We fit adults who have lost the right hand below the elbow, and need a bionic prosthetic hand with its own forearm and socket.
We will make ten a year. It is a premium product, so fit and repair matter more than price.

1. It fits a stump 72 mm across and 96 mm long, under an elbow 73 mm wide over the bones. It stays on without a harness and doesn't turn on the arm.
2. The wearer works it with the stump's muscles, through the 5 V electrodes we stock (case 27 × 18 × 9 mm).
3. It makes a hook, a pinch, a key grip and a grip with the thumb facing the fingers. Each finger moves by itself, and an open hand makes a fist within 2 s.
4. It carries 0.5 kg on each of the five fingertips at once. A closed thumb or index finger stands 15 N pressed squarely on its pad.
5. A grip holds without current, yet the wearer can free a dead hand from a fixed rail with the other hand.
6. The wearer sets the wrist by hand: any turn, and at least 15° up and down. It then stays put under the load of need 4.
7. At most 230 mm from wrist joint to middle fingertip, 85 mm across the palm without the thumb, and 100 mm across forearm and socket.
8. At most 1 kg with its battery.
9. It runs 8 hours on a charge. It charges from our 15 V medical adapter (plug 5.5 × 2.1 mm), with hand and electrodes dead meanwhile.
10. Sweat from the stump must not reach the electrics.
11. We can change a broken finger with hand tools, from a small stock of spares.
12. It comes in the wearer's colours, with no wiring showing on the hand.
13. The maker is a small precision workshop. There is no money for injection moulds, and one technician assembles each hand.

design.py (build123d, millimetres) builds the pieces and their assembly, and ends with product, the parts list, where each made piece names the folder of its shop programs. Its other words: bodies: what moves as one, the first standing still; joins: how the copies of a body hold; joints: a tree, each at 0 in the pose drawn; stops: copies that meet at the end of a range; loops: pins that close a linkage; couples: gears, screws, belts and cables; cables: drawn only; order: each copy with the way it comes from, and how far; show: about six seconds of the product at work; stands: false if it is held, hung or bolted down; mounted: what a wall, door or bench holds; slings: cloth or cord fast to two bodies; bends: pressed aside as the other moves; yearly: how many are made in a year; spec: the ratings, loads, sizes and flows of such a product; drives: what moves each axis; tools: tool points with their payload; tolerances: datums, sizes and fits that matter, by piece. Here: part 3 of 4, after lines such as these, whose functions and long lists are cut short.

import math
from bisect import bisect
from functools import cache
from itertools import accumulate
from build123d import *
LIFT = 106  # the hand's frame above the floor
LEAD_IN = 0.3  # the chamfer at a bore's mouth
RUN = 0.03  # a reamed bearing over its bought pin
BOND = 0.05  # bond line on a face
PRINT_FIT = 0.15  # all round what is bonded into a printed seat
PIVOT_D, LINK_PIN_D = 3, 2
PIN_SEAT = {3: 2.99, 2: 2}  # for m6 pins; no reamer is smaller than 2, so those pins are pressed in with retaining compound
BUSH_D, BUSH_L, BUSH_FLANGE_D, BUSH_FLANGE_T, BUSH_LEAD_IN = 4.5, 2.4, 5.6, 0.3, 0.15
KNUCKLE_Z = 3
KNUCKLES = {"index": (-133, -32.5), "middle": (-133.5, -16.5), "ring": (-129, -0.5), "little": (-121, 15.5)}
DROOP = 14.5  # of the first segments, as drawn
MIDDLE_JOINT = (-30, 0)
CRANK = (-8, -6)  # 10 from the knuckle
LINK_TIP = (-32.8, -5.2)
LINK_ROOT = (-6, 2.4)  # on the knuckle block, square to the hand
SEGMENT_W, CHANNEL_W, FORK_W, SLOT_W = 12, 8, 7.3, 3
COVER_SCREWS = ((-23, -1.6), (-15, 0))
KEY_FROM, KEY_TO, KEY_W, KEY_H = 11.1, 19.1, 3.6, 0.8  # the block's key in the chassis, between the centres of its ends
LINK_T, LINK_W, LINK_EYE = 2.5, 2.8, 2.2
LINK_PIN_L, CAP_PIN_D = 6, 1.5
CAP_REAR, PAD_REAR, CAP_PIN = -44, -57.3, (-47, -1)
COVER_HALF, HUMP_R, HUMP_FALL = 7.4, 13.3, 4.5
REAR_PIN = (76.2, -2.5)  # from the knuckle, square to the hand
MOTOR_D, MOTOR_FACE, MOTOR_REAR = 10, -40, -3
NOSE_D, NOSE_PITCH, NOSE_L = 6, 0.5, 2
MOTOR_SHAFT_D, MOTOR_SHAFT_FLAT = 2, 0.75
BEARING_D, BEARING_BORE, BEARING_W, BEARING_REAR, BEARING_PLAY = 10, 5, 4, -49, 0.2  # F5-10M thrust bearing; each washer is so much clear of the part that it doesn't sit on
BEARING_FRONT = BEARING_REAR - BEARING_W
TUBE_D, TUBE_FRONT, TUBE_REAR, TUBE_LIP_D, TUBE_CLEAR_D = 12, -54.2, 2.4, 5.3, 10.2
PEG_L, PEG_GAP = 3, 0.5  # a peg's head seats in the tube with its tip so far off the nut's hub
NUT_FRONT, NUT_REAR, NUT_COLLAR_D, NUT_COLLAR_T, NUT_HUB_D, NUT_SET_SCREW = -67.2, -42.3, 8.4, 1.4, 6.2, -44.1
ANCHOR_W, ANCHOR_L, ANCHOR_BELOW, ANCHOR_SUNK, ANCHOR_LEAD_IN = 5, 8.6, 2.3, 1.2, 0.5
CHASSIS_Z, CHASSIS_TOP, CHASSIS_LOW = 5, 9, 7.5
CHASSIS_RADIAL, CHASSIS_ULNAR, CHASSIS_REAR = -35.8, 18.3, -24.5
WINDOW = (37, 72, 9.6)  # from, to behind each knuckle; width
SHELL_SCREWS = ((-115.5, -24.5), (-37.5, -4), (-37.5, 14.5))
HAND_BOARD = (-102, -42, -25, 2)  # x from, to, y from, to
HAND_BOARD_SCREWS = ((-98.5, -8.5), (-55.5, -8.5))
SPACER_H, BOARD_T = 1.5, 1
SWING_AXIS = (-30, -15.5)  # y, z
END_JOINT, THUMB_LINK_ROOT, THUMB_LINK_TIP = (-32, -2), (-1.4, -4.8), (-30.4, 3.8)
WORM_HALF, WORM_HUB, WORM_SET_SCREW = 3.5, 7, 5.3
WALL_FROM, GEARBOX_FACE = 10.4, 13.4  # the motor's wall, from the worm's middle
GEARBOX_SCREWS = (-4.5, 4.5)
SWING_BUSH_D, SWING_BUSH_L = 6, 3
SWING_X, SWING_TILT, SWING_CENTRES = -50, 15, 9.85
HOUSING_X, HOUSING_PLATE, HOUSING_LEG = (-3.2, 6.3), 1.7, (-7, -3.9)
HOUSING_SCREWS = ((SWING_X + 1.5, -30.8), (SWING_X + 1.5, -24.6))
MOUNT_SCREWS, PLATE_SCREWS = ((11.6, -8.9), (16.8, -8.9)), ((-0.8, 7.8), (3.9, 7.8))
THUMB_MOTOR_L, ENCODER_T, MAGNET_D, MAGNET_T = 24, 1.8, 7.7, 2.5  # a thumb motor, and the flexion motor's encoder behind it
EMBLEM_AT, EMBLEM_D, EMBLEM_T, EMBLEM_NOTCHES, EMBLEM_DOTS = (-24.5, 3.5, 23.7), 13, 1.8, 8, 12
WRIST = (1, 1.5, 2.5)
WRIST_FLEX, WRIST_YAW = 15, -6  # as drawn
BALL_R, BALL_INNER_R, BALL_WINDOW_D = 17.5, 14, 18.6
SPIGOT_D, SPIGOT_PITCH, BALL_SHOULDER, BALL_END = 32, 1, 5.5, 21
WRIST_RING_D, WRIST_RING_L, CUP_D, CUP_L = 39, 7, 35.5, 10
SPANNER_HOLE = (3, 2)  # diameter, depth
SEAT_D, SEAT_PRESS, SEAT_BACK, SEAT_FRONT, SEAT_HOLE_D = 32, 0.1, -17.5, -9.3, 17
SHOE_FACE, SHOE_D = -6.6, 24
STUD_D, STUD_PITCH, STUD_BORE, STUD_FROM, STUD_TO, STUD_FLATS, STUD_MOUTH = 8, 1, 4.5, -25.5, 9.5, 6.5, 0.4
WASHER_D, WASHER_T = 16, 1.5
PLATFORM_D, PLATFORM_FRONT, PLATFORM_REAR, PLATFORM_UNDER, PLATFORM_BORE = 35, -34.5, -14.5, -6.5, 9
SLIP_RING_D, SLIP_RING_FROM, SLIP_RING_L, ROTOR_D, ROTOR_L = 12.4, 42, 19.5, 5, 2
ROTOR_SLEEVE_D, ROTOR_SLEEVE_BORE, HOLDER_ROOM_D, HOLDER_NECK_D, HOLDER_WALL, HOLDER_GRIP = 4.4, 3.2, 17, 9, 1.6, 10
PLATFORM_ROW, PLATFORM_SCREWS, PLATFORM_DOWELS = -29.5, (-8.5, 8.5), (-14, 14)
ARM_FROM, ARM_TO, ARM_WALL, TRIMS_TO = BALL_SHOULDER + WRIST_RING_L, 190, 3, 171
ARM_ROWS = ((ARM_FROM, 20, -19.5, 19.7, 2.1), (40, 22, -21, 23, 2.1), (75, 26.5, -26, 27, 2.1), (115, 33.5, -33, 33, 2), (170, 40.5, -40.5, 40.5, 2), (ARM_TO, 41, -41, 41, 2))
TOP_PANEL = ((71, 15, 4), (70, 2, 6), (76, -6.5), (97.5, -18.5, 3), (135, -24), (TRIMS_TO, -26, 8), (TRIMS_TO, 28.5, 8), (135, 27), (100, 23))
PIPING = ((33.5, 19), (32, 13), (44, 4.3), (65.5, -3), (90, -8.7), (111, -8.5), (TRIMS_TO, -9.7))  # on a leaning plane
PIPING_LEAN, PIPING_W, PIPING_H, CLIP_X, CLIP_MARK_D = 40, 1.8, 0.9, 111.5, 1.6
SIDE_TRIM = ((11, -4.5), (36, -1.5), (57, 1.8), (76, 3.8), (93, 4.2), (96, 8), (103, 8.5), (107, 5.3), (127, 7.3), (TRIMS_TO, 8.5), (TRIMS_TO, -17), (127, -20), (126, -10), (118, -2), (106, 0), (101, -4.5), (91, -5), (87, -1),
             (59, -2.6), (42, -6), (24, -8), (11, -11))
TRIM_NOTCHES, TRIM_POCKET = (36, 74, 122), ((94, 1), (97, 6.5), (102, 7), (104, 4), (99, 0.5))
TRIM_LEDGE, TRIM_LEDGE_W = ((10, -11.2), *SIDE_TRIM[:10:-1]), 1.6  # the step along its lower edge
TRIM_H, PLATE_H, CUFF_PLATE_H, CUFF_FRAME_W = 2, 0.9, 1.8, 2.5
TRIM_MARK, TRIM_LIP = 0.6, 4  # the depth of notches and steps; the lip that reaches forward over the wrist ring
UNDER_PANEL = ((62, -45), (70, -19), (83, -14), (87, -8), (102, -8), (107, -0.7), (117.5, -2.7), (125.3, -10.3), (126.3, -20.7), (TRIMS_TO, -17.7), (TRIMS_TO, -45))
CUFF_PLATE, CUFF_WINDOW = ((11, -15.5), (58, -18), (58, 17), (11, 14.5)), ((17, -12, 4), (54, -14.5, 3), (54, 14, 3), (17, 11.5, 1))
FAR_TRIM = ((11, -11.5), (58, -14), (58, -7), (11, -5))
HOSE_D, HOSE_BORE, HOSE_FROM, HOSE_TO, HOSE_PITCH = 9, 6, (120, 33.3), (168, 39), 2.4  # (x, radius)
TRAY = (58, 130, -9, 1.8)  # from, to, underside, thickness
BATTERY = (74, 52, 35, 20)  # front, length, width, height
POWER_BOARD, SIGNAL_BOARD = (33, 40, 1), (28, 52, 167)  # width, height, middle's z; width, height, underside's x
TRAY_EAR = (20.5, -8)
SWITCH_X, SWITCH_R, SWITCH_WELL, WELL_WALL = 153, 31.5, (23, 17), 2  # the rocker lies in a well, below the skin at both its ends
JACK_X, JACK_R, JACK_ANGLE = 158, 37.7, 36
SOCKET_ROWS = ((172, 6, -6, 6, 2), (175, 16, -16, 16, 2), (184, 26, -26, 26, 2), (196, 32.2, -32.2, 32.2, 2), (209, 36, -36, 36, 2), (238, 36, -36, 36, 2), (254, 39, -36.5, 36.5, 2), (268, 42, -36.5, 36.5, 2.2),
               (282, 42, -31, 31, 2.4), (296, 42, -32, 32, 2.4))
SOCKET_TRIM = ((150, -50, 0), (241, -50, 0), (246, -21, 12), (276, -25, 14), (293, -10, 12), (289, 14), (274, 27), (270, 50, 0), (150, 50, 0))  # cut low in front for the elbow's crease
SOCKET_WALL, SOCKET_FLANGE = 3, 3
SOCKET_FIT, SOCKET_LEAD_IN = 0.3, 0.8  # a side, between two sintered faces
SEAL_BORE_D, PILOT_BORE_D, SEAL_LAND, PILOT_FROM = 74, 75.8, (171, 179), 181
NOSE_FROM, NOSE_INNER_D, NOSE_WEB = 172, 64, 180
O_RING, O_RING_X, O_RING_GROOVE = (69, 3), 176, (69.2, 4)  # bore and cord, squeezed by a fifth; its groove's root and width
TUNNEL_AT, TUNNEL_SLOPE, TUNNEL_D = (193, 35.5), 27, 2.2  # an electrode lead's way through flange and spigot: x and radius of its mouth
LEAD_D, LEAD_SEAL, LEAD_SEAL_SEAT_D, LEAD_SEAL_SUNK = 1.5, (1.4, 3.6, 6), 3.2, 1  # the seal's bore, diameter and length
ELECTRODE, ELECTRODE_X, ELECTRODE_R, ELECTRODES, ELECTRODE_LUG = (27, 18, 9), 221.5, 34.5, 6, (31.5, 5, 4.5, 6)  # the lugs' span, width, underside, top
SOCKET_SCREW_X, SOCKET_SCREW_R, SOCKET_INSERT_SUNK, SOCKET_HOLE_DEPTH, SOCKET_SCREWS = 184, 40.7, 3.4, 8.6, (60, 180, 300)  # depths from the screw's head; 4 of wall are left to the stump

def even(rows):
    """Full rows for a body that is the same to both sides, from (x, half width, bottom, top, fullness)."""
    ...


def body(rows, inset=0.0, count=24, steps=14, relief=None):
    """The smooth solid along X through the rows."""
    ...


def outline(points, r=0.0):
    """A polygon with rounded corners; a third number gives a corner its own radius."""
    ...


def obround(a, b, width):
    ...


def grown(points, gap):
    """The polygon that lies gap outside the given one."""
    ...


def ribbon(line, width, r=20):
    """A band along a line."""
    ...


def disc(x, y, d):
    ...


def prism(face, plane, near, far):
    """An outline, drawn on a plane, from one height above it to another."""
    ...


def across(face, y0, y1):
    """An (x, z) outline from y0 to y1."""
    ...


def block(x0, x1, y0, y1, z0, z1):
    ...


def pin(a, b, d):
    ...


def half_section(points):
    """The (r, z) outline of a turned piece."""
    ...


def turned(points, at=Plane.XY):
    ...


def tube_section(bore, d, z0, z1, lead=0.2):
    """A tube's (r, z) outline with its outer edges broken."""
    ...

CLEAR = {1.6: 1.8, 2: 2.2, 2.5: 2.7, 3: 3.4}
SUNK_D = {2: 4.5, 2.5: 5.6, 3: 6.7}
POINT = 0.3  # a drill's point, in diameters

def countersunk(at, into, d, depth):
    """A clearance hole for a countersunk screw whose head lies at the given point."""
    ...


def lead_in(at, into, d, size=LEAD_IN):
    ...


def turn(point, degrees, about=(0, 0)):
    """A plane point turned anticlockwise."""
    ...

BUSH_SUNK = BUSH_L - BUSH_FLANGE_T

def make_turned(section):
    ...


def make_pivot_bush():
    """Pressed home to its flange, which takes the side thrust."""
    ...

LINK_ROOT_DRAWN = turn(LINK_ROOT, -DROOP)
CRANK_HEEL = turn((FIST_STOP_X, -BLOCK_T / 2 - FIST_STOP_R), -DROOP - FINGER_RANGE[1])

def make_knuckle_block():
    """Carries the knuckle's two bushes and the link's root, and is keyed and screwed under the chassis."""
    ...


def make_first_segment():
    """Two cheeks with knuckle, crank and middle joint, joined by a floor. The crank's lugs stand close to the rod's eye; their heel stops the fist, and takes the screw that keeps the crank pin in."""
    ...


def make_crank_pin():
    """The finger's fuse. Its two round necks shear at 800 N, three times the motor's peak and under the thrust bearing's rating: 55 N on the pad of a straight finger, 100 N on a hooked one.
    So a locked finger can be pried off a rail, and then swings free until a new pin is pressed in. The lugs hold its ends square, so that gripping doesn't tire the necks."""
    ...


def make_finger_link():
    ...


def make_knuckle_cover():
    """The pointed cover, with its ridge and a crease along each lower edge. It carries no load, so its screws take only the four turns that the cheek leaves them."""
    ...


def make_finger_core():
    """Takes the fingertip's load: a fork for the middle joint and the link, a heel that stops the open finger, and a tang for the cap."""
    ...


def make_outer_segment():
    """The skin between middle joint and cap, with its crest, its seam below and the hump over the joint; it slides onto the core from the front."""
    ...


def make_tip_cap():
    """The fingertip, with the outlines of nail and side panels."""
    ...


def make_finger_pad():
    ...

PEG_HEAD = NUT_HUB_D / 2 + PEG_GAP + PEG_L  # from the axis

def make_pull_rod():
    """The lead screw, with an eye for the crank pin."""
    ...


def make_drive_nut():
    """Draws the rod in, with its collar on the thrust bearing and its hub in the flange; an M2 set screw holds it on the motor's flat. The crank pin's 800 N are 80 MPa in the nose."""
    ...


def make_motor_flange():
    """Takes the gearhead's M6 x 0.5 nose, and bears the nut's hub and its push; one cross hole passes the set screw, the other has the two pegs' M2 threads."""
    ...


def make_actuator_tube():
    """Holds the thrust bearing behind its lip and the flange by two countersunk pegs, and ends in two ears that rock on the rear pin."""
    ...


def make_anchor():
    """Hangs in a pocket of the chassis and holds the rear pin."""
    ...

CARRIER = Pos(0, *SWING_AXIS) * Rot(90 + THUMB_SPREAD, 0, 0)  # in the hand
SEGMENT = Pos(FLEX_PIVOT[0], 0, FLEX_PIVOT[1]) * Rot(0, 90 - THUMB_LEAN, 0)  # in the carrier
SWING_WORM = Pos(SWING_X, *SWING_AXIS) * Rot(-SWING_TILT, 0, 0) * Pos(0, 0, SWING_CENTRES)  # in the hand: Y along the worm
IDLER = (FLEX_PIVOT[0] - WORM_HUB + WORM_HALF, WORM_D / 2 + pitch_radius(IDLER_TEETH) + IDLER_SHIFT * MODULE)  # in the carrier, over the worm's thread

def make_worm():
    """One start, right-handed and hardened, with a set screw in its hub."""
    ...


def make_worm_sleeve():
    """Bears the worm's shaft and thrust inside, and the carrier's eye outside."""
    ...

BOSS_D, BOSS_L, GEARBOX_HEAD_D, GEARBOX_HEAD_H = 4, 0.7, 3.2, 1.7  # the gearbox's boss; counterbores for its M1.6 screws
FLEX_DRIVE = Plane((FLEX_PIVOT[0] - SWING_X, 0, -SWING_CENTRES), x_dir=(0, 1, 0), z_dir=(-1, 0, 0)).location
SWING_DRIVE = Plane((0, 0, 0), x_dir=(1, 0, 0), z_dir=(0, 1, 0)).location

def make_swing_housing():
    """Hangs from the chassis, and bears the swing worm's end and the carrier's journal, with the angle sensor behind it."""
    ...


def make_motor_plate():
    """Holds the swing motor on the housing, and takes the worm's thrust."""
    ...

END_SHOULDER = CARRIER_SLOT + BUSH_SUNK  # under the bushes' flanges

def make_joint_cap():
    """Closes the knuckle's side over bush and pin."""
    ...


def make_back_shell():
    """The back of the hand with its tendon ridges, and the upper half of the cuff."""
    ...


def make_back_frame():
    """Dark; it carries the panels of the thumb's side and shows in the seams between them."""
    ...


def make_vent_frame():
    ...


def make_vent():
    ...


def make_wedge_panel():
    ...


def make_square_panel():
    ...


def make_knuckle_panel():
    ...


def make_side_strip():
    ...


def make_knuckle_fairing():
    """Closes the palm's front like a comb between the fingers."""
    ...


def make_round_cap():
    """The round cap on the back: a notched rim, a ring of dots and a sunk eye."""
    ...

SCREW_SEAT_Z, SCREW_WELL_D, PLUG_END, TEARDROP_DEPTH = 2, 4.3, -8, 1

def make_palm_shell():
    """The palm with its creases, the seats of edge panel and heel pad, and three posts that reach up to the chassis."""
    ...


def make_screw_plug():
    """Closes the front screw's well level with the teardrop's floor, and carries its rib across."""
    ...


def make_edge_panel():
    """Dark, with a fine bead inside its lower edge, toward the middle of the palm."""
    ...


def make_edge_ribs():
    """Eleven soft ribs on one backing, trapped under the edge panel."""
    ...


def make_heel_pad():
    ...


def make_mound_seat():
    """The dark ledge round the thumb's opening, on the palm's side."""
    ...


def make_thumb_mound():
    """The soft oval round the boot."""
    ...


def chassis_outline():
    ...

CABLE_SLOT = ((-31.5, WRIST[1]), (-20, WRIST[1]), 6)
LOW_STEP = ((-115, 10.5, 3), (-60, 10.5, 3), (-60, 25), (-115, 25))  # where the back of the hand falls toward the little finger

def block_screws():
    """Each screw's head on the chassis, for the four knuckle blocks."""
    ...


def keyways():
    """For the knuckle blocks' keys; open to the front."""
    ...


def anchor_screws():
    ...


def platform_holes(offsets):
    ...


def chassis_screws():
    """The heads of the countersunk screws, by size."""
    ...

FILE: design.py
def make_chassis():
    """One plate that ties knuckles, anchors, thumb and wrist together."""
    start, end, width = WINDOW
    with BuildPart() as part:
        add(prism(chassis_outline(), Plane.XY, CHASSIS_Z, CHASSIS_TOP))
        with BuildSketch():
            with Locations(*((x + (start + end) / 2, y) for x, y in KNUCKLES.values())):
                RectangleRounded(end - start, width, 2.2)
            add(obround(*CABLE_SLOT))
        extrude(amount=12, mode=Mode.SUBTRACT)
        with BuildSketch(Plane.XY.offset(CHASSIS_Z)):
            with Locations(*(at[:2] for at in anchor_screws())):
                SlotOverall(ANCHOR_L + 0.1, ANCHOR_W + 0.1, rotation=90)
        extrude(amount=ANCHOR_SUNK, mode=Mode.SUBTRACT)
        add([prism(keyway, Plane.XY, CHASSIS_Z, CHASSIS_Z + KEY_H + 0.05) for keyway in keyways()], mode=Mode.SUBTRACT)
        add(prism(outline(LOW_STEP), Plane.XY, CHASSIS_LOW, 12), mode=Mode.SUBTRACT)
        add([countersunk(at, (0, 0, -1), d, 5) for d, heads in chassis_screws().items() for at in heads], mode=Mode.SUBTRACT)
        with Locations(*SHELL_SCREWS):
            Hole(CLEAR[2] / 2)
        with Locations(*HAND_BOARD_SCREWS):
            Hole(1)  # M2
        with Locations(*platform_holes(PLATFORM_DOWELS)):
            Hole((2 + RUN) / 2)
        add([lead_in((*at, CHASSIS_Z), (0, 0, 1), 2 + RUN) for at in platform_holes(PLATFORM_DOWELS)], mode=Mode.SUBTRACT)
    return part.part


def make_board(length, width, holes):
    with BuildPart() as part:
        with BuildSketch():
            RectangleRounded(length, width, 1.5)
            with Locations(*holes):
                Circle(CLEAR[2] / 2, mode=Mode.SUBTRACT)
        extrude(amount=BOARD_T)
    return part.part


HAND_BOARD_CENTRE = ((HAND_BOARD[0] + HAND_BOARD[1]) / 2, (HAND_BOARD[2] + HAND_BOARD[3]) / 2)
BOARDS = {  # length, width, holes
    "hand": (HAND_BOARD[1] - HAND_BOARD[0], HAND_BOARD[3] - HAND_BOARD[2], [(x - HAND_BOARD_CENTRE[0], y - HAND_BOARD_CENTRE[1]) for x, y in HAND_BOARD_SCREWS]),
    "power": (*POWER_BOARD[:2], [(-13.7, -17.2), (13.7, 17.2)]),
    "signal": (SIGNAL_BOARD[1], SIGNAL_BOARD[0], [(-23, 10.5), (23, -10.5), (23, 10.5)])}

# Where each lead's plug sits on its board: x, y, and the way its mouth faces in degrees from -Y.
HAND_PLUGS = {name: (x, side * 10.1, 90 + side * 90) for side, names in ((-1, ("flexion", "index", "middle")), (1, ("ring", "little", "swing"))) for name, x in zip(names, (-7.5, 3, 13.5))} | {"supply": (24.8, -4, 90)}
POWER_PLUGS = {"hand": (-3.5, 16.6, 0), "battery": (-8.5, 8.5, 0), "switch": (10, 8.5, 0), "jack": (7.5, 16.6, 0), "signal": (-4.5, -16.5, 0)}
SIGNAL_PLUGS = {f"electrode {k + 1}": (x, side * 10.5, 90 + side * 90) for k, (side, x) in enumerate((side, x) for side in (-1, 1) for x in (-2, 6, 14))} | {"supply": (-22.5, -3, 270)}


def make_hand_board():
    return make_board(*BOARDS["hand"])


def make_power_board():
    return make_board(*BOARDS["power"])


def make_signal_board():
    return make_board(*BOARDS["signal"])


# ================================================================ wrist
def on_ball(radius, r=None, z=None):
    """The (r, z) point on a ball at a given z, or at a given r on its front half."""
    return (r, -math.sqrt(radius ** 2 - r ** 2)) if z is None else (math.sqrt(radius ** 2 - z ** 2), z)


BALL_RELIEF = (SPIGOT_D - 1.4, 1.5)
SHELF = CHASSIS_Z - WRIST[2]
SHELF_TO = CHASSIS_REAR - WRIST[0]
STUD_SECTION = [(STUD_BORE / 2 + STUD_MOUTH, STUD_FROM), *tube_section(STUD_BORE, STUD_D, STUD_FROM, STUD_TO, 0.7)[1:-1], (STUD_BORE / 2 + STUD_MOUTH, STUD_TO), (STUD_BORE / 2, STUD_TO - STUD_MOUTH), (STUD_BORE / 2, STUD_FROM + STUD_MOUTH)]
WRIST_RING_SECTION = tube_section(SPIGOT_D, WRIST_RING_D, BALL_SHOULDER, ARM_FROM, 0.6)
SPANNER_AT = (WRIST_RING_D / 2, 0, BALL_SHOULDER + WRIST_RING_L / 2)
CUP_SECTION = tube_section(SPIGOT_D, CUP_D, ARM_FROM, ARM_FROM + CUP_L, 0.4)
PLATFORM_SECTION = [(PLATFORM_BORE / 2, PLATFORM_FRONT), (PLATFORM_D / 2, PLATFORM_FRONT), (PLATFORM_D / 2, PLATFORM_REAR), (SEAT_D / 2, PLATFORM_REAR), (SEAT_D / 2, SEAT_BACK), (STUD_D / 2, SEAT_BACK),
                    (STUD_D / 2, STUD_FROM), (PLATFORM_BORE / 2, STUD_FROM)]


def make_wrist_ball():
    """Hollow, with a window for the stud and an M32 x 1 spigot for the forearm."""
    window, relief = BALL_WINDOW_D / 2, BALL_RELIEF[0] / 2
    with BuildPart() as part:
        with BuildSketch(Plane.XZ):
            with BuildLine():
                ThreePointArc(on_ball(BALL_R, window), (BALL_R, 0), on_ball(BALL_R, z=BALL_SHOULDER))
                Polyline(on_ball(BALL_R, z=BALL_SHOULDER), (relief, BALL_SHOULDER), (relief, BALL_SHOULDER + BALL_RELIEF[1]), (SPIGOT_D / 2, BALL_SHOULDER + BALL_RELIEF[1]), (SPIGOT_D / 2, BALL_END - 0.7),
                         (SPIGOT_D / 2 - 0.7, BALL_END), (BALL_INNER_R, BALL_END), (BALL_INNER_R, 0))
                ThreePointArc((BALL_INNER_R, 0), on_ball(BALL_INNER_R, 12), on_ball(BALL_INNER_R, window))
                Line(on_ball(BALL_INNER_R, window), on_ball(BALL_R, window))
            make_face()
        revolve(axis=Axis.Z)
    return part.part


def make_wrist_seat():
    """The ball's outer friction seat, which the springs hold down in its recess."""
    r = (SEAT_D + SEAT_PRESS) / 2
    with BuildPart() as part:
        revolve(half_section([(SEAT_HOLE_D / 2, SEAT_BACK), (SEAT_D / 2 - 0.4, SEAT_BACK), (r, SEAT_BACK + 0.4), (r, SEAT_FRONT), (SEAT_HOLE_D / 2, SEAT_FRONT)]), Axis.Z)
        Sphere(BALL_R, mode=Mode.SUBTRACT)
    return part.part


def make_wrist_shoe():
    """Presses on the ball from within."""
    with BuildPart() as part:
        Sphere(BALL_INNER_R)
        revolve(half_section([(STUD_D / 2 + 0.1, -15), (SHOE_D / 2, -15), (SHOE_D / 2, SHOE_FACE), (STUD_D / 2 + 0.1, SHOE_FACE)]), Axis.Z, mode=Mode.INTERSECT)
    return part.part


def make_wrist_stud():
    """M8 x 1, hollow for the cable and countersunk at both mouths, with two flats that key the washer and take a spanner."""
    with BuildPart() as part:
        revolve(half_section(STUD_SECTION), Axis.Z)
        add([block(*sorted((side * STUD_FLATS / 2, side * STUD_D)), -STUD_D, STUD_D, SHOE_FACE - 1.5, STUD_TO) for side in (1, -1)], mode=Mode.SUBTRACT)
    return part.part


def washer_hole(gap):
    return (disc(0, 0, STUD_D + 2 * gap) & outline([(x * (STUD_FLATS / 2 + gap), y * STUD_D) for x, y in ((-1, -1), (1, -1), (1, 1), (-1, 1))])).face()


def make_wrist_washer():
    """Keyed to the stud, so that the shoe can't turn springs and nut."""
    with BuildPart() as part:
        extrude(disc(0, 0, WASHER_D) - washer_hole(0.1), amount=WASHER_T, dir=(0, 0, 1))
    return part.part


def make_wrist_ring():
    """Locks the ball's thread against the cup; a pin spanner takes it by the hole on its far side."""
    d, depth = SPANNER_HOLE
    with BuildPart() as part:
        revolve(half_section(WRIST_RING_SECTION), Axis.Z)
        add(turned([(0, 0), (d / 2, 0), (d / 2, depth), (0, depth + POINT * d)], Plane(SPANNER_AT, z_dir=(-1, 0, 0))), mode=Mode.SUBTRACT)
    return part.part


def make_slip_ring_holder():
    """Centred in the ball's bore, with its flange clamped between the ball and the forearm's lip. It holds the slip ring well back, and leaves the cable room to bend."""
    bore, pilot, flange, end, room = SLIP_RING_D / 2 + PRINT_FIT, BALL_INNER_R - PRINT_FIT, SPIGOT_D / 2 - 0.9, ARM_FROM + CUP_L, HOLDER_ROOM_D / 2
    seat, neck = SLIP_RING_FROM + ROTOR_L, HOLDER_NECK_D / 2
    return make_turned([(room, BALL_END - 2), (pilot - 0.5, BALL_END - 2), (pilot, BALL_END - 1.5), (pilot, BALL_END), (flange, BALL_END), (flange, end), (room + HOLDER_WALL, end), (room + HOLDER_WALL, seat - 6),
                        (bore + HOLDER_WALL, seat), (bore + HOLDER_WALL, seat + HOLDER_GRIP), (bore + LEAD_IN, seat + HOLDER_GRIP), (bore, seat + HOLDER_GRIP - LEAD_IN), (bore, seat), (neck, seat), (neck, seat - HOLDER_WALL),
                        (room, seat - 8)])


def make_wrist_cup():
    return make_turned(CUP_SECTION)


def make_wrist_platform():
    """Holds seat and stud, and has a shelf, toward +Y, for the chassis."""
    with BuildPart() as part:
        revolve(half_section(PLATFORM_SECTION), Axis.Z)
        add([block(-20, 20, SHELF, 20, PLATFORM_FRONT, SHELF_TO), block(-20, 20, -20, PLATFORM_UNDER, PLATFORM_FRONT, SHELF_TO)], mode=Mode.SUBTRACT)
        add([pin((x, PLATFORM_UNDER, PLATFORM_ROW), (x, SHELF, PLATFORM_ROW), d) for row, d in ((PLATFORM_SCREWS, 3), (PLATFORM_DOWELS, PIN_SEAT[2])) for x in row], mode=Mode.SUBTRACT)
    return part.part


# ================================================================ forearm
FOREARM = Pos(*WRIST) * Rot(0, 0, WRIST_YAW) * Rot(0, WRIST_FLEX, 0)  # in the hand
PIPING_PLANE = Plane((0, 0, 0), x_dir=(1, 0, 0), z_dir=(0, *turn((0, 1), PIPING_LEAN)))
HOSE_WAY = turn((0, 1), 135)
HOSE_ENDS = [Vector(x, HOSE_WAY[0] * r, HOSE_WAY[1] * r) for x, r in (HOSE_FROM, HOSE_TO)]
HOSE_L = (HOSE_ENDS[1] - HOSE_ENDS[0]).length
HOSE = Plane(HOSE_ENDS[0], x_dir=(0, -HOSE_WAY[1], HOSE_WAY[0]), z_dir=HOSE_ENDS[1] - HOSE_ENDS[0])
SWITCH_SEAT = Plane((SWITCH_X, SWITCH_R, 0), x_dir=(1, 0, 0), z_dir=(0, 1, 0))
JACK_SEAT = Plane((JACK_X, *turn((JACK_R, 0), JACK_ANGLE)), x_dir=(1, 0, 0), z_dir=(0, *turn((1, 0), JACK_ANGLE)))
TRAY_TOP = TRAY[2] + TRAY[3]
TRAY_EARS = [(TRAY[1] - 2, way * TRAY_EAR[0], TRAY_EAR[1]) for way in (1, -1)]
SOCKET_HOLES = [Plane((SOCKET_SCREW_X, *turn((SOCKET_SCREW_R, 0), a)), x_dir=(1, 0, 0), z_dir=(0, *turn((1, 0), a))) for a in SOCKET_SCREWS]  # at each screw's head
POWER_PLACE = Pos(TRAY[1] + 2.5, 0, POWER_BOARD[2]) * Plane.YZ.location
SIGNAL_PLACE = Plane((SIGNAL_BOARD[2], 0, 0), x_dir=(0, 0, 1), z_dir=(-1, 0, 0)).location
TUNNEL = Pos(TUNNEL_AT[0] - ELECTRODE_X, 0, TUNNEL_AT[1] - ELECTRODE_R) * Rot(0, 90 - TUNNEL_SLOPE, 0)  # beside an electrode, with Z outward


def arm(inset):
    return body(even(ARM_ROWS), inset, 24, 16)


def hose_room():
    return prism(obround((0, 0), (0, -8), HOSE_D + 2 * BOND), HOSE, 0, HOSE_L)


def make_forearm_shell():
    """With the cup's seat and a lip behind it, slots for the tray's nose, posts for the tray, the switch's well, the jack's flat seat, a closed trough for the conduit, and a stepped round bore for the socket."""
    with BuildPart() as part:
        add(arm(0))
        add(arm(ARM_WALL) - pin((0, 0, 0), (ARM_FROM + CUP_L + 2.5, 0, 0), 50), mode=Mode.SUBTRACT)
        add([pin((0, 0, 0), (ARM_FROM + CUP_L, 0, 0), CUP_D + 2 * PRINT_FIT), pin((0, 0, 0), (30, 0, 0), 2 * BALL_INNER_R - 2)], mode=Mode.SUBTRACT)
        posts = [block(x - 8, x, *sorted((y - math.copysign(2.2, y), math.copysign(40, y))), z - 3, z + 3) for x, y, z in TRAY_EARS]
        nose, _, low, _ = TRAY
        slot = across(outline([(nose - 0.5, low - PRINT_FIT), (nose + 2.5, low - PRINT_FIT), (nose + 4, low - 1), (nose + 4, TRAY_TOP + 1), (nose + 2.5, TRAY_TOP + PRINT_FIT), (nose - 0.5, TRAY_TOP + PRINT_FIT)]), -14.5, 14.5)
        posts += [block(nose - 2.5, nose + 3.5, *sorted((9 * way, 30 * way)), low - 2, TRAY_TOP + 2) - slot for way in (1, -1)]
        posts.append(prism(disc(0, 0, HOSE_D + 3), HOSE, -1.5, HOSE_L + 1.5))
        well = [(u * SWITCH_WELL[0] / 2, v * SWITCH_WELL[1] / 2) for u, v in ((-1, -1), (1, -1), (1, 1), (-1, 1))]
        (land, land_end), seal, pilot = SEAL_LAND, SEAL_BORE_D / 2, PILOT_BORE_D / 2
        posts += [prism(outline(grown(well, WELL_WALL), 1 + WELL_WALL), SWITCH_SEAT, -WELL_WALL, 12), prism(disc(0, 0, 14), JACK_SEAT, -4, 5), turned(tube_section(SEAL_BORE_D - 2, 90, land, ARM_TO - 1), Plane.YZ)]
        add([post & arm(ARM_WALL / 2) for post in posts])
        add(turned([(0, land), (seal, land), (seal, land_end), (pilot, PILOT_FROM), (pilot, ARM_TO - SOCKET_LEAD_IN), (pilot + SOCKET_LEAD_IN, ARM_TO), (0, ARM_TO)], Plane.YZ), mode=Mode.SUBTRACT)
        add([prism(outline(well, 1), SWITCH_SEAT, 0, 12), prism(outline([(-9.46, -6.35), (9.46, -6.35), (9.46, 6.35), (-9.46, 6.35)]), SWITCH_SEAT, -6, 1)], mode=Mode.SUBTRACT)
        add([prism(disc(0, 0, 11), JACK_SEAT, 0, 8), prism(disc(0, 0, 8.2), JACK_SEAT, -6, 1), hose_room()], mode=Mode.SUBTRACT)
        add([pin((x - 4, y, z), (x, y, z), 3) for x, y, z in TRAY_EARS] + [countersunk(at.origin, -at.z_dir, 3, ARM_WALL + 1) for at in SOCKET_HOLES], mode=Mode.SUBTRACT)
    return part.part

def make_trim(room, height, through=(), engraved=(), lip=False):
    """A plate that lies on the forearm; its lip stands clear of the wrist ring."""
    with BuildPart() as part:
        add(room)
        add(arm(-height) - arm(-BOND), mode=Mode.INTERSECT)
        if through:
            add(through, mode=Mode.SUBTRACT)
        for cutter in engraved:
            add(cutter - arm(TRIM_MARK - height), mode=Mode.SUBTRACT)
        if lip:
            extrude(part.faces().sort_by(Axis.X)[0], amount=TRIM_LIP, dir=(-1, 0, 0))
            add(pin((0, 0, 0), (ARM_FROM, 0, 0), WRIST_RING_D + 2 * SOCKET_FIT), mode=Mode.SUBTRACT)
    return part.part


def make_top_panel():
    return make_trim(prism(outline(TOP_PANEL, 20), Plane.XY, 5, 50), PLATE_H)


def make_side_trim():
    """The raised strip, with its notches, its five-sided pocket and a step along its lower edge."""
    marks = [across(ribbon([(x + 1, -8), (x - 1, 10)], 1.6), -50, 0) for x in TRIM_NOTCHES] + [across(face, -50, 0) for face in (outline(TRIM_POCKET, 0.8), ribbon(TRIM_LEDGE, 2 * TRIM_LEDGE_W, 1))]
    return make_trim(across(outline(SIDE_TRIM, 1), -50, -5), TRIM_H, [hose_room()], [Part() + marks], lip=True)


def make_far_trim():
    return make_trim(across(outline(FAR_TRIM, 1), 5, 50), TRIM_H, lip=True)


def make_under_panel():
    return make_trim(across(outline(UNDER_PANEL, 2), -50, 12), PLATE_H, [hose_room()])


def make_cuff_plate():
    """Frames the forearm's underside at the wrist, with a step round its window."""
    window, step = (prism(outline(grown(CUFF_WINDOW, gap)), Plane.XY, -40, 0) for gap in (-CUFF_FRAME_W, 0))
    return make_trim(prism(outline(CUFF_PLATE, 1), Plane.XY, -40, -11.8), CUFF_PLATE_H, [window], [step], lip=True)


def piping_room():
    return prism(ribbon(PIPING, PIPING_W, 8), PIPING_PLANE, 5, 50)


def make_piping():
    """A soft bead along the forearm."""
    return make_trim(piping_room(), PIPING_H)


def make_piping_clip():
    y = PIPING[-2][1]
    room = prism(outline([(CLIP_X - 4, y - 2.6), (CLIP_X + 4, y - 2.6), (CLIP_X + 4, y + 2.6), (CLIP_X - 4, y + 2.6)], 0.8), PIPING_PLANE, 5, 50)
    marks = [prism(face, PIPING_PLANE, 5, 50) - arm(-1.8) for face in (ribbon([(CLIP_X + 0.4, y - 4), (CLIP_X + 0.4, y + 4)], 0.8), disc(CLIP_X + 2.4, y, CLIP_MARK_D))]
    return make_trim(room, 2.2, [prism(ribbon(PIPING, PIPING_W + 0.2, 8), PIPING_PLANE, 5, 50) & arm(-PIPING_H - BOND), *marks])


def board_holes(name, place):
    return [(place * Pos(x, y)).position for x, y in BOARDS[name][2]]


def make_tray():
    """Slides in from the elbow with the battery on it; the power board stands on its rear wall, where its plugs can be reached."""
    start, end, low, thick = TRAY
    front, length, width, _ = BATTERY
    half, (wide, high, holes) = width / 2, BOARDS["power"]
    with BuildPart() as part:
        add(prism(outline([(start, -12), (front - 2, -half), (end, -half), (end, half), (front - 2, half), (start, 12)], 1), Plane.XY, low, TRAY_TOP))
        add([block(front - 1.7, front - 0.2, -12, 12, TRAY_TOP, TRAY_TOP + 6), block(end - 2, end, -TRAY_EAR[0] - 3, TRAY_EAR[0] + 3, TRAY_EAR[1] - 3, TRAY_EAR[1] + 4)])
        add(POWER_PLACE * block(-wide / 2, wide / 2, -high / 2, high / 2, -4.5, -2.5))
        add([POWER_PLACE * pin((side * x, y, -3), (side * x, y, 0), 5.5) for x, y in holes for side in (1, -1)])
        add([POWER_PLACE * pin((x, y, -3.5), (x, y, 0), 3) for x, y in holes], mode=Mode.SUBTRACT)
        add([pin((x, y, z), (x + 2, y, z), CLEAR[2]) for x, y, z in TRAY_EARS], mode=Mode.SUBTRACT)
    return part.part


def electrode_places():
    return [Rot(180 + 360 / ELECTRODES * k, 0, 0) * Pos(ELECTRODE_X, 0, ELECTRODE_R) for k in range(ELECTRODES)]


def spigot_section():
    nose, pilot, inner, rim = SEAL_BORE_D / 2 - SOCKET_FIT, PILOT_BORE_D / 2 - SOCKET_FIT, NOSE_INNER_D / 2, ARM_ROWS[-1][1]
    root, front, rear = O_RING_GROOVE[0] / 2, O_RING_X - O_RING_GROOVE[1] / 2, O_RING_X + O_RING_GROOVE[1] / 2
    return [(0, NOSE_WEB), (inner, NOSE_WEB), (inner, NOSE_FROM), (nose - SOCKET_LEAD_IN, NOSE_FROM), (nose, NOSE_FROM + SOCKET_LEAD_IN), (nose, front), (root, front), (root, rear), (nose, rear), (nose, SEAL_LAND[1] + SOCKET_FIT),
            (pilot, PILOT_FROM + SOCKET_FIT), (pilot, ARM_TO), (rim, ARM_TO), (rim, ARM_TO + SOCKET_FLANGE, 1.5), (0, ARM_TO + SOCKET_FLANGE)]


def make_socket():
    """The wearer's cup, sealed against sweat with a skin-safe lacquer. Its wings spring over the elbow's bones and carry the arm, and their oval keeps it from turning. It has windows for the electrodes and a sealed tunnel for each one's lead,
    a spigot and flange that close the forearm, and posts for the signal board, so that the six leads are plugged in on the bench."""
    rows = even(SOCKET_ROWS)
    outside = even([(x - SOCKET_WALL * max(1 - k / 2.5, 0), half + SOCKET_WALL, low - SOCKET_WALL, top + SOCKET_WALL, n) for k, (x, half, low, top, n) in enumerate(SOCKET_ROWS)])
    posts, seat = board_holes("signal", SIGNAL_PLACE), -LEAD_SEAL_SUNK - LEAD_SEAL[2]
    with BuildPart() as part:
        add(body(outside, steps=26))
        add(turned(spigot_section(), Plane.YZ))
        add([pin(p, (NOSE_WEB + 1, p.Y, p.Z), 5.5) for p in posts])
        add(prism(outline(SOCKET_TRIM, 20), Plane.XY, -50, 50), mode=Mode.INTERSECT)
        add(body(rows, steps=26), mode=Mode.SUBTRACT)
        tunnel = turned([(0, -17), (TUNNEL_D / 2, -17), (TUNNEL_D / 2, seat), (LEAD_SEAL_SEAT_D / 2, seat), (LEAD_SEAL_SEAT_D / 2, -LEAD_SEAL_SUNK), (LEAD_SEAL[1] / 2 + LEAD_IN, 0), (LEAD_SEAL[1] / 2 + LEAD_IN, 6), (0, 6)])
        for place in electrode_places():
            add([place * prism(electrode_outline(2 * PRINT_FIT), Plane.XY, -3, 8), place * TUNNEL * tunnel], mode=Mode.SUBTRACT)
        add([prism(disc(0, 0, 4), at, -SOCKET_HOLE_DEPTH, 0) for at in SOCKET_HOLES] + [pin(p, (p.X + 4, p.Y, p.Z), 3) for p in posts], mode=Mode.SUBTRACT)
    return part.part


# ================================================================ bought parts
def make_screw(kind, d, length):
    """ISO4762 cap, ISO10642 countersunk, ISO7045 pan head or ISO4026 set screw."""
    head, high, key = {"ISO4762": {1.6: (3, 1.6, 1.5), 2: (3.8, 2, 1.5), 2.5: (4.5, 2.5, 2)}, "ISO7045": {2: (4, 1.6, 1.3)}, "ISO4026": {2: (2, 0, 0.9)},
                       "ISO10642": {size: (SUNK_D[size], 0, key) for size, key in ((2, 1.3), (2.5, 1.5), (3, 2))}}[kind][d]
    top = {"ISO10642": [(d / 2, (d - head) / 2), (head / 2, 0)], "ISO4026": [(d / 2, 0)]}.get(kind, [(d / 2, 0), (head / 2, 0), (head / 2, high, 0.8 if kind == "ISO7045" else 0.15)])
    with BuildPart() as part:
        revolve(half_section([(0, -length), (0.38 * d, -length), (d / 2, 0.12 * d - length), *top, (0, high)]), Axis.Z)
        with BuildSketch(Plane.XY.offset(high)):
            RegularPolygon(key / 2, 6, major_radius=False)
        extrude(amount=-0.45 * d, mode=Mode.SUBTRACT)
    return part.part


def make_dowel(d, length):
    return make_turned([(0, 0), (0.4 * d, 0), (d / 2, d / 10), (d / 2, length - d / 10), (0.4 * d, length), (0, length)])


def make_sleeve(bore, d, z0, z1):
    """Washers, spacers, inserts and bearing rings."""
    return make_turned([(bore / 2, z0), (d / 2, z0), (d / 2, z1), (bore / 2, z1)])


# Four in series, each 1.45 high when free: 850 N as fitted. The wrist then holds 6.7 N m in bending, against 4.6 for the hand with all five rated loads, and is set with 50 N at the knuckles; it turns at 2.2 N m.
# The springs follow 0.5 of wear before it holds less than that load; the nut is then reset with the forearm unscrewed.
SPRING_D, SPRING_BORE, SPRING_T, SPRING_SET, SPRINGS = 20, 8.2, 0.9, 1.09, 4


def make_disc_spring():
    cone = SPRING_SET - SPRING_T
    return make_turned([(SPRING_BORE / 2, cone), (SPRING_D / 2, 0), (SPRING_D / 2, SPRING_T), (SPRING_BORE / 2, SPRING_SET)])


def make_thin_nut(d, flats, high):
    with BuildPart() as part:
        with BuildSketch():
            RegularPolygon(flats / 2, 6, major_radius=False)
            Circle(d / 2, mode=Mode.SUBTRACT)
        extrude(amount=high)
        revolve(half_section(tube_section(0, flats * 1.16, 0, high, flats * 0.08)), Axis.Z, mode=Mode.INTERSECT)
    return part.part


def make_lock_nut():
    """ISO 10511, M8 x 1."""
    with BuildPart() as part:
        add(make_thin_nut(STUD_D, 13, 6.8))
        add(turned([(STUD_D / 2, 6.8), (6.1, 6.8), (5.2, 9.2), (STUD_D / 2, 9.2)]))
    return part.part


def make_finger_motor():
    """Coreless motor, planetary head and encoder."""
    r = MOTOR_D / 2
    return make_turned([(1.05, MOTOR_FACE - NOSE_L), (NOSE_D / 2, MOTOR_FACE - NOSE_L), (NOSE_D / 2, MOTOR_FACE), (r, MOTOR_FACE), (r, MOTOR_FACE + 12), (r - 0.2, MOTOR_FACE + 12.2), (r, MOTOR_FACE + 12.4),
                        (r, MOTOR_REAR - 3), (r - 0.4, MOTOR_REAR - 3), (r - 0.4, MOTOR_REAR), (0, MOTOR_REAR), (0, MOTOR_FACE + 2), (1.05, MOTOR_FACE + 2)])


def make_shaft(d, flat, start, end, flat_from, flat_to):
    with BuildPart() as part:
        add(pin((0, 0, start), (0, 0, end), d))
        add(block(flat, d, -d, d, flat_from, flat_to), mode=Mode.SUBTRACT)
    return part.part


def make_thumb_motor(encoder):
    """A 12 x 10 gearmotor, with or without an encoder's board and magnet; two M1.6 threads in its face."""
    face = GEARBOX_FACE
    tail = face + THUMB_MOTOR_L + ENCODER_T * encoder
    with BuildPart() as part:
        add([block(-6, 6, -5, 5, face, face + 9), pin((0, 0, face - BOSS_L), (0, 0, face), BOSS_D)])
        add(pin((0, 0, face + 9), (0, 0, tail), 12) & block(-6, 6, -5, 5, face, tail))
        add(pin((0, 0, tail), (0, 0, tail + MAGNET_T), MAGNET_D) if encoder else pin((0, 0, tail), (0, 0, tail + BOSS_L), BOSS_D))
        add([pin((x, 0, face), (x, 0, face + 2.2), 1.6) for x in GEARBOX_SCREWS] + [pin((0, 0, face - 1), (0, 0, face + 3), PIVOT_D + 0.06)], mode=Mode.SUBTRACT)
    return part.part


def make_slip_ring():
    """A capsule, with its rotor's nose toward the hand."""
    start, end = SLIP_RING_FROM, SLIP_RING_FROM + SLIP_RING_L
    return make_turned([(0, start), (ROTOR_D / 2, start), (ROTOR_D / 2, start + ROTOR_L), (SLIP_RING_D / 2, start + ROTOR_L), (SLIP_RING_D / 2, end, 0.5), (0, end)])


def rotor_bend():
    """The cable's free length between stud and rotor, in the hand's frame: 33 long, and never bent under a radius of 18."""
    with BuildLine() as line:
        Bezier(*((frame * Pos(x, 0, 0)).position for frame, x in ((Pos(*WRIST), STUD_TO), (Pos(*WRIST), STUD_TO + 10), (FOREARM, SLIP_RING_FROM - 12), (FOREARM, SLIP_RING_FROM - 2))))
    return line.edge()


def make_rotor_sleeve():
    """Lines the stud's bore, where it is bonded, and is shrunk onto the rotor's nose: it turns the rotor, so the cores within are never twisted."""
    bend, r, bore, nose = rotor_bend(), ROTOR_SLEEVE_D / 2, ROTOR_SLEEVE_BORE / 2, ROTOR_D / 2 + 0.01
    start, end = SLIP_RING_FROM - 2, SLIP_RING_FROM + ROTOR_L - 0.2
    with BuildPart() as part:
        with BuildSketch(Plane(bend @ 0, z_dir=bend % 0)) as section:
            Circle(r)
            Circle(bore, mode=Mode.SUBTRACT)
        sweep(path=bend)
        extrude(section.sketch, amount=STUD_FROM - STUD_TO)
        add(turned([(bore, start), (r, start), (nose + 0.5, SLIP_RING_FROM - 0.3), (nose + 0.5, end), (nose, end), (nose, SLIP_RING_FROM - 0.1)], Plane(FOREARM * Plane.YZ.location)))
    return part.part


def make_battery():
    _, length, width, high = BATTERY
    with BuildPart() as part:
        Box(length, width, high, align=(Align.MIN, Align.CENTER, Align.MIN))
        fillet(part.edges().filter_by(Axis.X), 3)
    return part.part


def electrode_outline(gap):
    x, y = ELECTRODE[0] / 2 + gap, ELECTRODE[1] / 2 + gap
    return outline([(-x, -y), (x, -y), (x, y), (-x, y)], 3 + gap)


def make_electrode():
    """Slides in its window; the band draws its lugs down on the socket until the skin lifts it."""
    span, wide, low, top = ELECTRODE_LUG
    with BuildPart() as part:
        add([prism(electrode_outline(0), Plane.XY, 0, ELECTRODE[2]), block(-span / 2, span / 2, -wide / 2, wide / 2, low, top)])
        add([block(x - 2, x + 2, -6, 6, -0.5, 0) for x in (-9, 0, 9)])
    return part.part


def make_lead_seal():
    """Squeezed between an electrode's round lead and its tunnel."""
    bore, d, length = LEAD_SEAL
    return make_turned(tube_section(bore, d, -LEAD_SEAL_SUNK - length, -LEAD_SEAL_SUNK, LEAD_IN))


def make_o_ring():
    with BuildPart() as part:
        Torus(sum(O_RING) / 2, O_RING[1] / 2)
    return part.part


def make_band():
    """The bracelet's elastic band, stretched by a fifth round the electrodes' backs."""
    back, half = ELECTRODE_R + ELECTRODE[2], ELECTRODE[1] / 2
    corners = [turn((way * half, back), 360 / ELECTRODES * k) for k in range(ELECTRODES) for way in (1, -1)]
    with BuildPart() as part:
        add(prism(outline(grown(corners, 0.8)), Plane.YZ, -10, 10))
        add(prism(outline(corners), Plane.YZ, -10, 10), mode=Mode.SUBTRACT)
    return part.part


def make_hose():
    ribs = [(HOSE_D / 2 - 0.7 * (j > 1), (k + f) * HOSE_L / count) for count in [round(HOSE_L / HOSE_PITCH)] for k in range(count) for j, f in enumerate((0, 0.5, 0.62, 0.88))]
    return make_turned([(HOSE_BORE / 2, 0), *ribs, (HOSE_D / 2, HOSE_L), (HOSE_BORE / 2, HOSE_L)])


def make_switch():
    with BuildPart() as part:
        add([block(-10.5, 10.5, -7.5, 7.5, 0, 2), block(-9.5, 9.5, -6.35, 6.35, -11, 0), across(outline([(-8.3, 2), (8.3, 2), (8.3, 5.1), (-8.3, 3.1)]), -5, 5)])
        add([block(x - 0.4, x + 0.4, -2.4, 2.4, -17.1, -11) for x in (-3.5, 3.5)])
    return part.part


def make_jack():
    return make_turned([(0, -13), (3.25, -13), (3.25, -8), (4, -8), (4, 0), (5, 0), (5, 2), (2.8, 2), (2.8, -7), (1, -7), (1, 0), (0, 0)])


# ================================================================ places
HAND = Pos(0, 0, LIFT)
ALONG_X, ALONG_Y, FLIP = Rot(0, 90, 0), Rot(-90, 0, 0), Rot(180, 0, 0)  # where a piece's Z points


def sideways(point, y=0.0):
    """Across a finger, at a point (x, z) of its side view."""
    return Pos(point[0], y, point[1]) * ALONG_Y


def spanning(a, b, y):
    """A link from a to b."""
    return Plane((a[0], y, a[1]), x_dir=(b[0] - a[0], 0, b[1] - a[1]), z_dir=(0, 1, 0)).location


def fork_bushes(point, half):
    """From both sides of a fork."""
    return [sideways(point, half) * FLIP, sideways(point, -half)]


CRANK_DRAWN = turn(CRANK, DROOP)
ACTUATOR_L = math.dist(CRANK_DRAWN, REAR_PIN)
ACTUATOR_WAY = Vector(REAR_PIN[0] - CRANK_DRAWN[0], 0, REAR_PIN[1] - CRANK_DRAWN[1]).normalized()
ROOTS = [HAND * Pos(x, y, KNUCKLE_Z) for x, y in KNUCKLES.values()]
FINGERS = [root * Rot(0, -DROOP, 0) for root in ROOTS]
ANCHORS = [root * Pos(REAR_PIN[0], 0, REAR_PIN[1]) for root in ROOTS]
ACTUATORS = [anchor * Plane((0, 0, 0), x_dir=(-ACTUATOR_WAY.Z, 0, ACTUATOR_WAY.X), z_dir=ACTUATOR_WAY).location for anchor in ANCHORS]

THUMB_BASE, THUMB, HOUSING = HAND * CARRIER, HAND * CARRIER * SEGMENT, HAND * SWING_WORM
THUMB_DRIVES = [HOUSING * SWING_DRIVE, HOUSING * FLEX_DRIVE]
WORMS = [HOUSING * Plane((0, 0, 0), x_dir=(0, 0, -1), z_dir=(0, 1, 0)).location, THUMB_BASE * Plane((IDLER[0], 0, 0), x_dir=(0, 0, 1), z_dir=(1, 0, 0)).location]  # X toward each wheel
SHAFT_FLAT, WORM_BUSH_Z = 1, -WORM_HALF - 0.1 - BUSH_L
SWING_CENTRE = HAND * Pos(SWING_X, *SWING_AXIS)
SENSOR_PLACE = SWING_CENTRE * Pos(HOUSING_PLATE + SWING_BUSH_L, 0, 0) * Plane.YZ.location

WRIST_AXIS, ARM = HAND * Pos(*WRIST) * Plane.YZ.location, HAND * FOREARM
ARM_AXIS = ARM * Plane.YZ.location
THIN_NUT_H = 4
SPRING_FROM = SHOE_FACE + WASHER_T
BOARD_PLACES = [ARM * place * Pos(x, y) for name, place in (("power", POWER_PLACE), ("signal", SIGNAL_PLACE)) for x, y in BOARDS[name][2]]

BUSH_PLACES = ([root * at for root in ROOTS for at in fork_bushes((0, 0), FORK_W / 2)] + [finger * at for finger in FINGERS for at in fork_bushes(MIDDLE_JOINT, FORK_W / 2)]
               + [THUMB * at for at in fork_bushes(END_JOINT, END_SHOULDER)] + [drive * Pos(0, 0, WORM_BUSH_Z + BUSH_SUNK) * FLIP for drive in THUMB_DRIVES])
LINK_PIN_PLACES = [root * sideways(LINK_ROOT, -LINK_PIN_L / 2) for root in ROOTS] + [finger * sideways(LINK_TIP, -LINK_PIN_L / 2) for finger in FINGERS]
SET_SCREW_PLACES = [at * Pos(MOTOR_SHAFT_FLAT + 2, 0, NUT_SET_SCREW) * ALONG_X for at in ACTUATORS] + [at * Rot(0, 0, 180) * Pos(SHAFT_FLAT + 2, 0, WORM_SET_SCREW) * ALONG_X for at in WORMS]
PEG_PLACES = [at * Pos(0, 0, NUT_SET_SCREW) * Rot(0, 0, side) * Pos(0, PEG_HEAD, 0) * ALONG_Y for at in ACTUATORS for side in (0, 180)]
INSERT_PLACES = [HAND * Pos(x, y, CHASSIS_TOP) * FLIP for x, y in SHELL_SCREWS] + [ARM * Pos(*at) * ALONG_X for at in TRAY_EARS] + BOARD_PLACES

if __name__ == "__main__":
    bush, block_, first, crank_pin, link, cover, core, outer, cap, pad = (make() for make in (
        make_pivot_bush, make_knuckle_block, make_first_segment, make_crank_pin, make_finger_link, make_knuckle_cover, make_finger_core, make_outer_segment, make_tip_cap, make_finger_pad))
    rod, nut, flange, tube, anchor, finger_motor, worm, sleeve, joint_cap, electrode, lead_seal = (make() for make in (
        make_pull_rod, make_drive_nut, make_motor_flange, make_actuator_tube, make_anchor, make_finger_motor, make_worm, make_worm_sleeve, make_joint_cap, make_electrode, make_lead_seal))
    finger_shaft = make_shaft(MOTOR_SHAFT_D, MOTOR_SHAFT_FLAT, NUT_SET_SCREW - 1.5, MOTOR_FACE + 1.95, NUT_SET_SCREW - 1.5, NUT_REAR)
    thumb_shaft = make_shaft(PIVOT_D, SHAFT_FLAT, WORM_BUSH_Z + 0.2, GEARBOX_FACE + 2.95, -WORM_HALF, WORM_HUB)
    screw, dowel, ring_ = cache(make_screw), cache(make_dowel), cache(make_sleeve)
    disc_spring = make_disc_spring()

    assembly = Compound(children=[
        ARM * make_forearm_shell(),  # Forearm shell-1
        ARM * make_top_panel(),  # Top panel-1
        ARM * make_side_trim(),  # Side trim-1
        ARM * make_far_trim(),  # Far trim-1
        ARM * make_under_panel(),  # Under panel-1
        ARM * make_cuff_plate(),  # Cuff plate-1
        ARM * make_piping(),  # Piping-1
        ARM * make_piping_clip(),  # Piping clip-1
        ARM * HOSE.location * make_hose(),  # Conduit-1
        ARM * make_tray(),  # Tray-1
        ARM * Pos(BATTERY[0], 0, TRAY_TOP) * make_battery(),  # Battery-1
        ARM * POWER_PLACE * make_power_board(),  # Power board-1
        ARM * SIGNAL_PLACE * make_signal_board(),  # Signal board-1
        *[at * Pos(0, 0, BOARD_T) * screw("ISO7045", 2, 4) for at in BOARD_PLACES],  # Board screw
        *[ARM * Pos(x + 2, y, z) * ALONG_X * screw("ISO7045", 2, 5) for x, y, z in TRAY_EARS],  # Tray screw
        ARM * SWITCH_SEAT.location * make_switch(),  # Power switch-1
        ARM * JACK_SEAT.location * make_jack(),  # Charging jack-1
        ARM * JACK_SEAT.location * Pos(0, 0, -2 * THIN_NUT_H) * make_thin_nut(8, 13, THIN_NUT_H),  # Jack nut-1
        ARM * make_socket(),  # Socket-1
        *[ARM * at * electrode for at in electrode_places()],  # Electrode
        ARM * Pos(ELECTRODE_X, 0, 0) * make_band(),  # Electrode band-1
        *[ARM * at.offset(-SOCKET_INSERT_SUNK).location * ring_(3, 4, -4, 0) for at in SOCKET_HOLES],  # Socket insert
        *[ARM * at.location * screw("ISO10642", 3, 8) for at in SOCKET_HOLES],  # Socket screw
        ARM_AXIS * Pos(0, 0, O_RING_X) * make_o_ring(),  # Socket O-ring-1
        *[ARM * at * TUNNEL * lead_seal for at in electrode_places()],  # Lead seal
        *[at * ring_(2, 3, -3, 0) for at in INSERT_PLACES],  # Insert

        ARM_AXIS * make_wrist_cup(),  # Wrist cup-1
        ARM_AXIS * make_wrist_ring(),  # Wrist ring-1
        ARM_AXIS * make_wrist_ball(),  # Wrist ball-1
        ARM_AXIS * make_slip_ring_holder(),  # Slip ring holder-1
        ARM_AXIS * make_slip_ring(),  # Slip ring-1
        HAND * make_rotor_sleeve(),  # Rotor sleeve-1
        WRIST_AXIS * make_wrist_platform(),  # Wrist platform-1
        WRIST_AXIS * make_wrist_seat(),  # Wrist seat-1
        WRIST_AXIS * make_wrist_shoe(),  # Wrist shoe-1
        WRIST_AXIS * make_wrist_stud(),  # Wrist stud-1
        WRIST_AXIS * Pos(0, 0, SHOE_FACE) * make_wrist_washer(),  # Wrist washer-1
        *[WRIST_AXIS * Pos(0, 0, SPRING_FROM + k * SPRING_SET) * side * disc_spring for k in range(1, SPRINGS, 2) for side in (FLIP, Pos())],  # Disc spring
        WRIST_AXIS * Pos(0, 0, SPRING_FROM + SPRINGS * SPRING_SET) * make_lock_nut(),  # Wrist nut-1
        *[HAND * Pos(*at, CHASSIS_TOP) * screw("ISO10642", 3, 10) for at in platform_holes(PLATFORM_SCREWS)],  # Platform screw
        *[HAND * Pos(*at, CHASSIS_Z - 4.2) * dowel(2, 8) for at in platform_holes(PLATFORM_DOWELS)],  # Platform dowel

        HAND * make_chassis(),  # Chassis-1
        *[HAND * Pos(*at, CHASSIS_TOP) * ring_(2.2, 4, 0, SPACER_H) for at in HAND_BOARD_SCREWS],  # Spacer
        HAND * Pos(*HAND_BOARD_CENTRE, CHASSIS_TOP + SPACER_H) * make_hand_board(),  # Hand board-1
        *[HAND * Pos(*at, CHASSIS_TOP + SPACER_H + BOARD_T) * screw("ISO7045", 2, 6) for at in HAND_BOARD_SCREWS],  # Hand board screw
        HAND * make_back_shell(),  # Back shell-1
        HAND * make_back_frame(),  # Back frame-1
        HAND * make_vent_frame(),  # Vent frame-1
        HAND * make_vent(),  # Vent-1
        HAND * make_wedge_panel(),  # Wedge panel-1
        HAND * make_square_panel(),  # Square panel-1
        HAND * make_knuckle_panel(),  # Knuckle panel-1
        HAND * make_side_strip(),  # Side strip-1
        HAND * make_knuckle_fairing(),  # Knuckle fairing-1
        HAND * Pos(*EMBLEM_AT) * make_round_cap(),  # Round cap-1
        HAND * make_palm_shell(),  # Palm shell-1
        HAND * make_screw_plug(),  # Screw plug-1
        HAND * make_edge_panel(),  # Edge panel-1
        HAND * make_edge_ribs(),  # Edge ribs-1
        HAND * make_heel_pad(),  # Heel pad-1
        HAND * make_mound_seat(),  # Mound seat-1
        HAND * make_thumb_mound(),  # Thumb mound-1
        *[HAND * Pos(*at, SCREW_SEAT_Z) * FLIP * screw("ISO4762", 2, 10) for at in SHELL_SCREWS],  # Shell screw

        *[at * block_ for at in ROOTS],  # Knuckle block
        *[HAND * Pos(*at) * screw("ISO10642", 2, 8) for at in block_screws()[:6]],  # Block screw
        *[HAND * Pos(*at) * screw("ISO10642", 2, 6) for at in block_screws()[6:]],  # Short screw
        *[HAND * Pos(*at) * screw("ISO10642", 2.5, 6) for at in anchor_screws()],  # Anchor screw
        *[at * first for at in FINGERS],  # First segment
        *[at * cover for at in FINGERS],  # Knuckle cover
        *[at * sideways(point, COVER_HALF) * screw("ISO10642", 2, 3) for at in FINGERS for point in COVER_SCREWS],  # Cover screw
        *[at * spanning(LINK_ROOT_DRAWN, LINK_TIP, -LINK_T / 2) * link for at in FINGERS],  # Finger link
        *[at * core for at in FINGERS],  # Finger core
        *[at * outer for at in FINGERS],  # Outer segment
        *[at * cap for at in FINGERS],  # Tip cap
        *[at * sideways(CAP_PIN, -6) * dowel(CAP_PIN_D, 12) for at in FINGERS],  # Cap pin
        *[at * pad for at in FINGERS],  # Finger pad
        *[at * sideways(point, -SEGMENT_W / 2) * dowel(PIVOT_D, SEGMENT_W) for at in FINGERS for point in ((0, 0), MIDDLE_JOINT)],  # Pivot pin
        *[at * sideways(CRANK) * crank_pin for at in FINGERS],  # Crank pin
        *[at * sideways(CRANK_HEEL, SEGMENT_W / 2) * screw("ISO7045", 2, 3) for at in FINGERS],  # Keeper screw
        *[at * bush for at in BUSH_PLACES],  # Pivot bush
        *[at * dowel(LINK_PIN_D, LINK_PIN_L) for at in LINK_PIN_PLACES],  # Link pin
        *[at * anchor for at in ANCHORS],  # Anchor
        *[at * sideways((0, 0), -TUBE_D / 2) * dowel(LINK_PIN_D, TUBE_D) for at in ANCHORS],  # Rear pin
        *[at * tube for at in ACTUATORS],  # Actuator tube
        *[at * flange for at in ACTUATORS],  # Motor flange
        *[at * finger_motor for at in ACTUATORS],  # Finger motor
        *[at * finger_shaft for at in ACTUATORS],  # Finger motor shaft
        *[at * ring_(BEARING_BORE + BEARING_PLAY, BEARING_D, BEARING_FRONT, BEARING_FRONT + BEARING_W / 2) for at in ACTUATORS],  # Bearing outer ring
        *[at * ring_(BEARING_BORE, BEARING_D - BEARING_PLAY, BEARING_FRONT + BEARING_W / 2, BEARING_REAR) for at in ACTUATORS],  # Bearing inner ring
        *[at * nut for at in ACTUATORS],  # Drive nut
        *[at * screw("ISO10642", 2, PEG_L) for at in PEG_PLACES],  # Flange peg
        *[at * Pos(0, 0, -ACTUATOR_L) * rod for at in ACTUATORS],  # Pull rod
        *[at * screw("ISO4026", 2, 2) for at in SET_SCREW_PLACES],  # Set screw

        HOUSING * make_swing_housing(),  # Swing housing-1

        *[HAND * Pos(*at, CHASSIS_TOP) * screw("ISO10642", 2.5, 8) for at in HOUSING_SCREWS],  # Housing screw
        HOUSING * make_motor_plate(),  # Motor plate-1
        *[HOUSING * sideways(at, GEARBOX_FACE) * screw("ISO4762", 2, 6) for at in PLATE_SCREWS],  # Plate screw
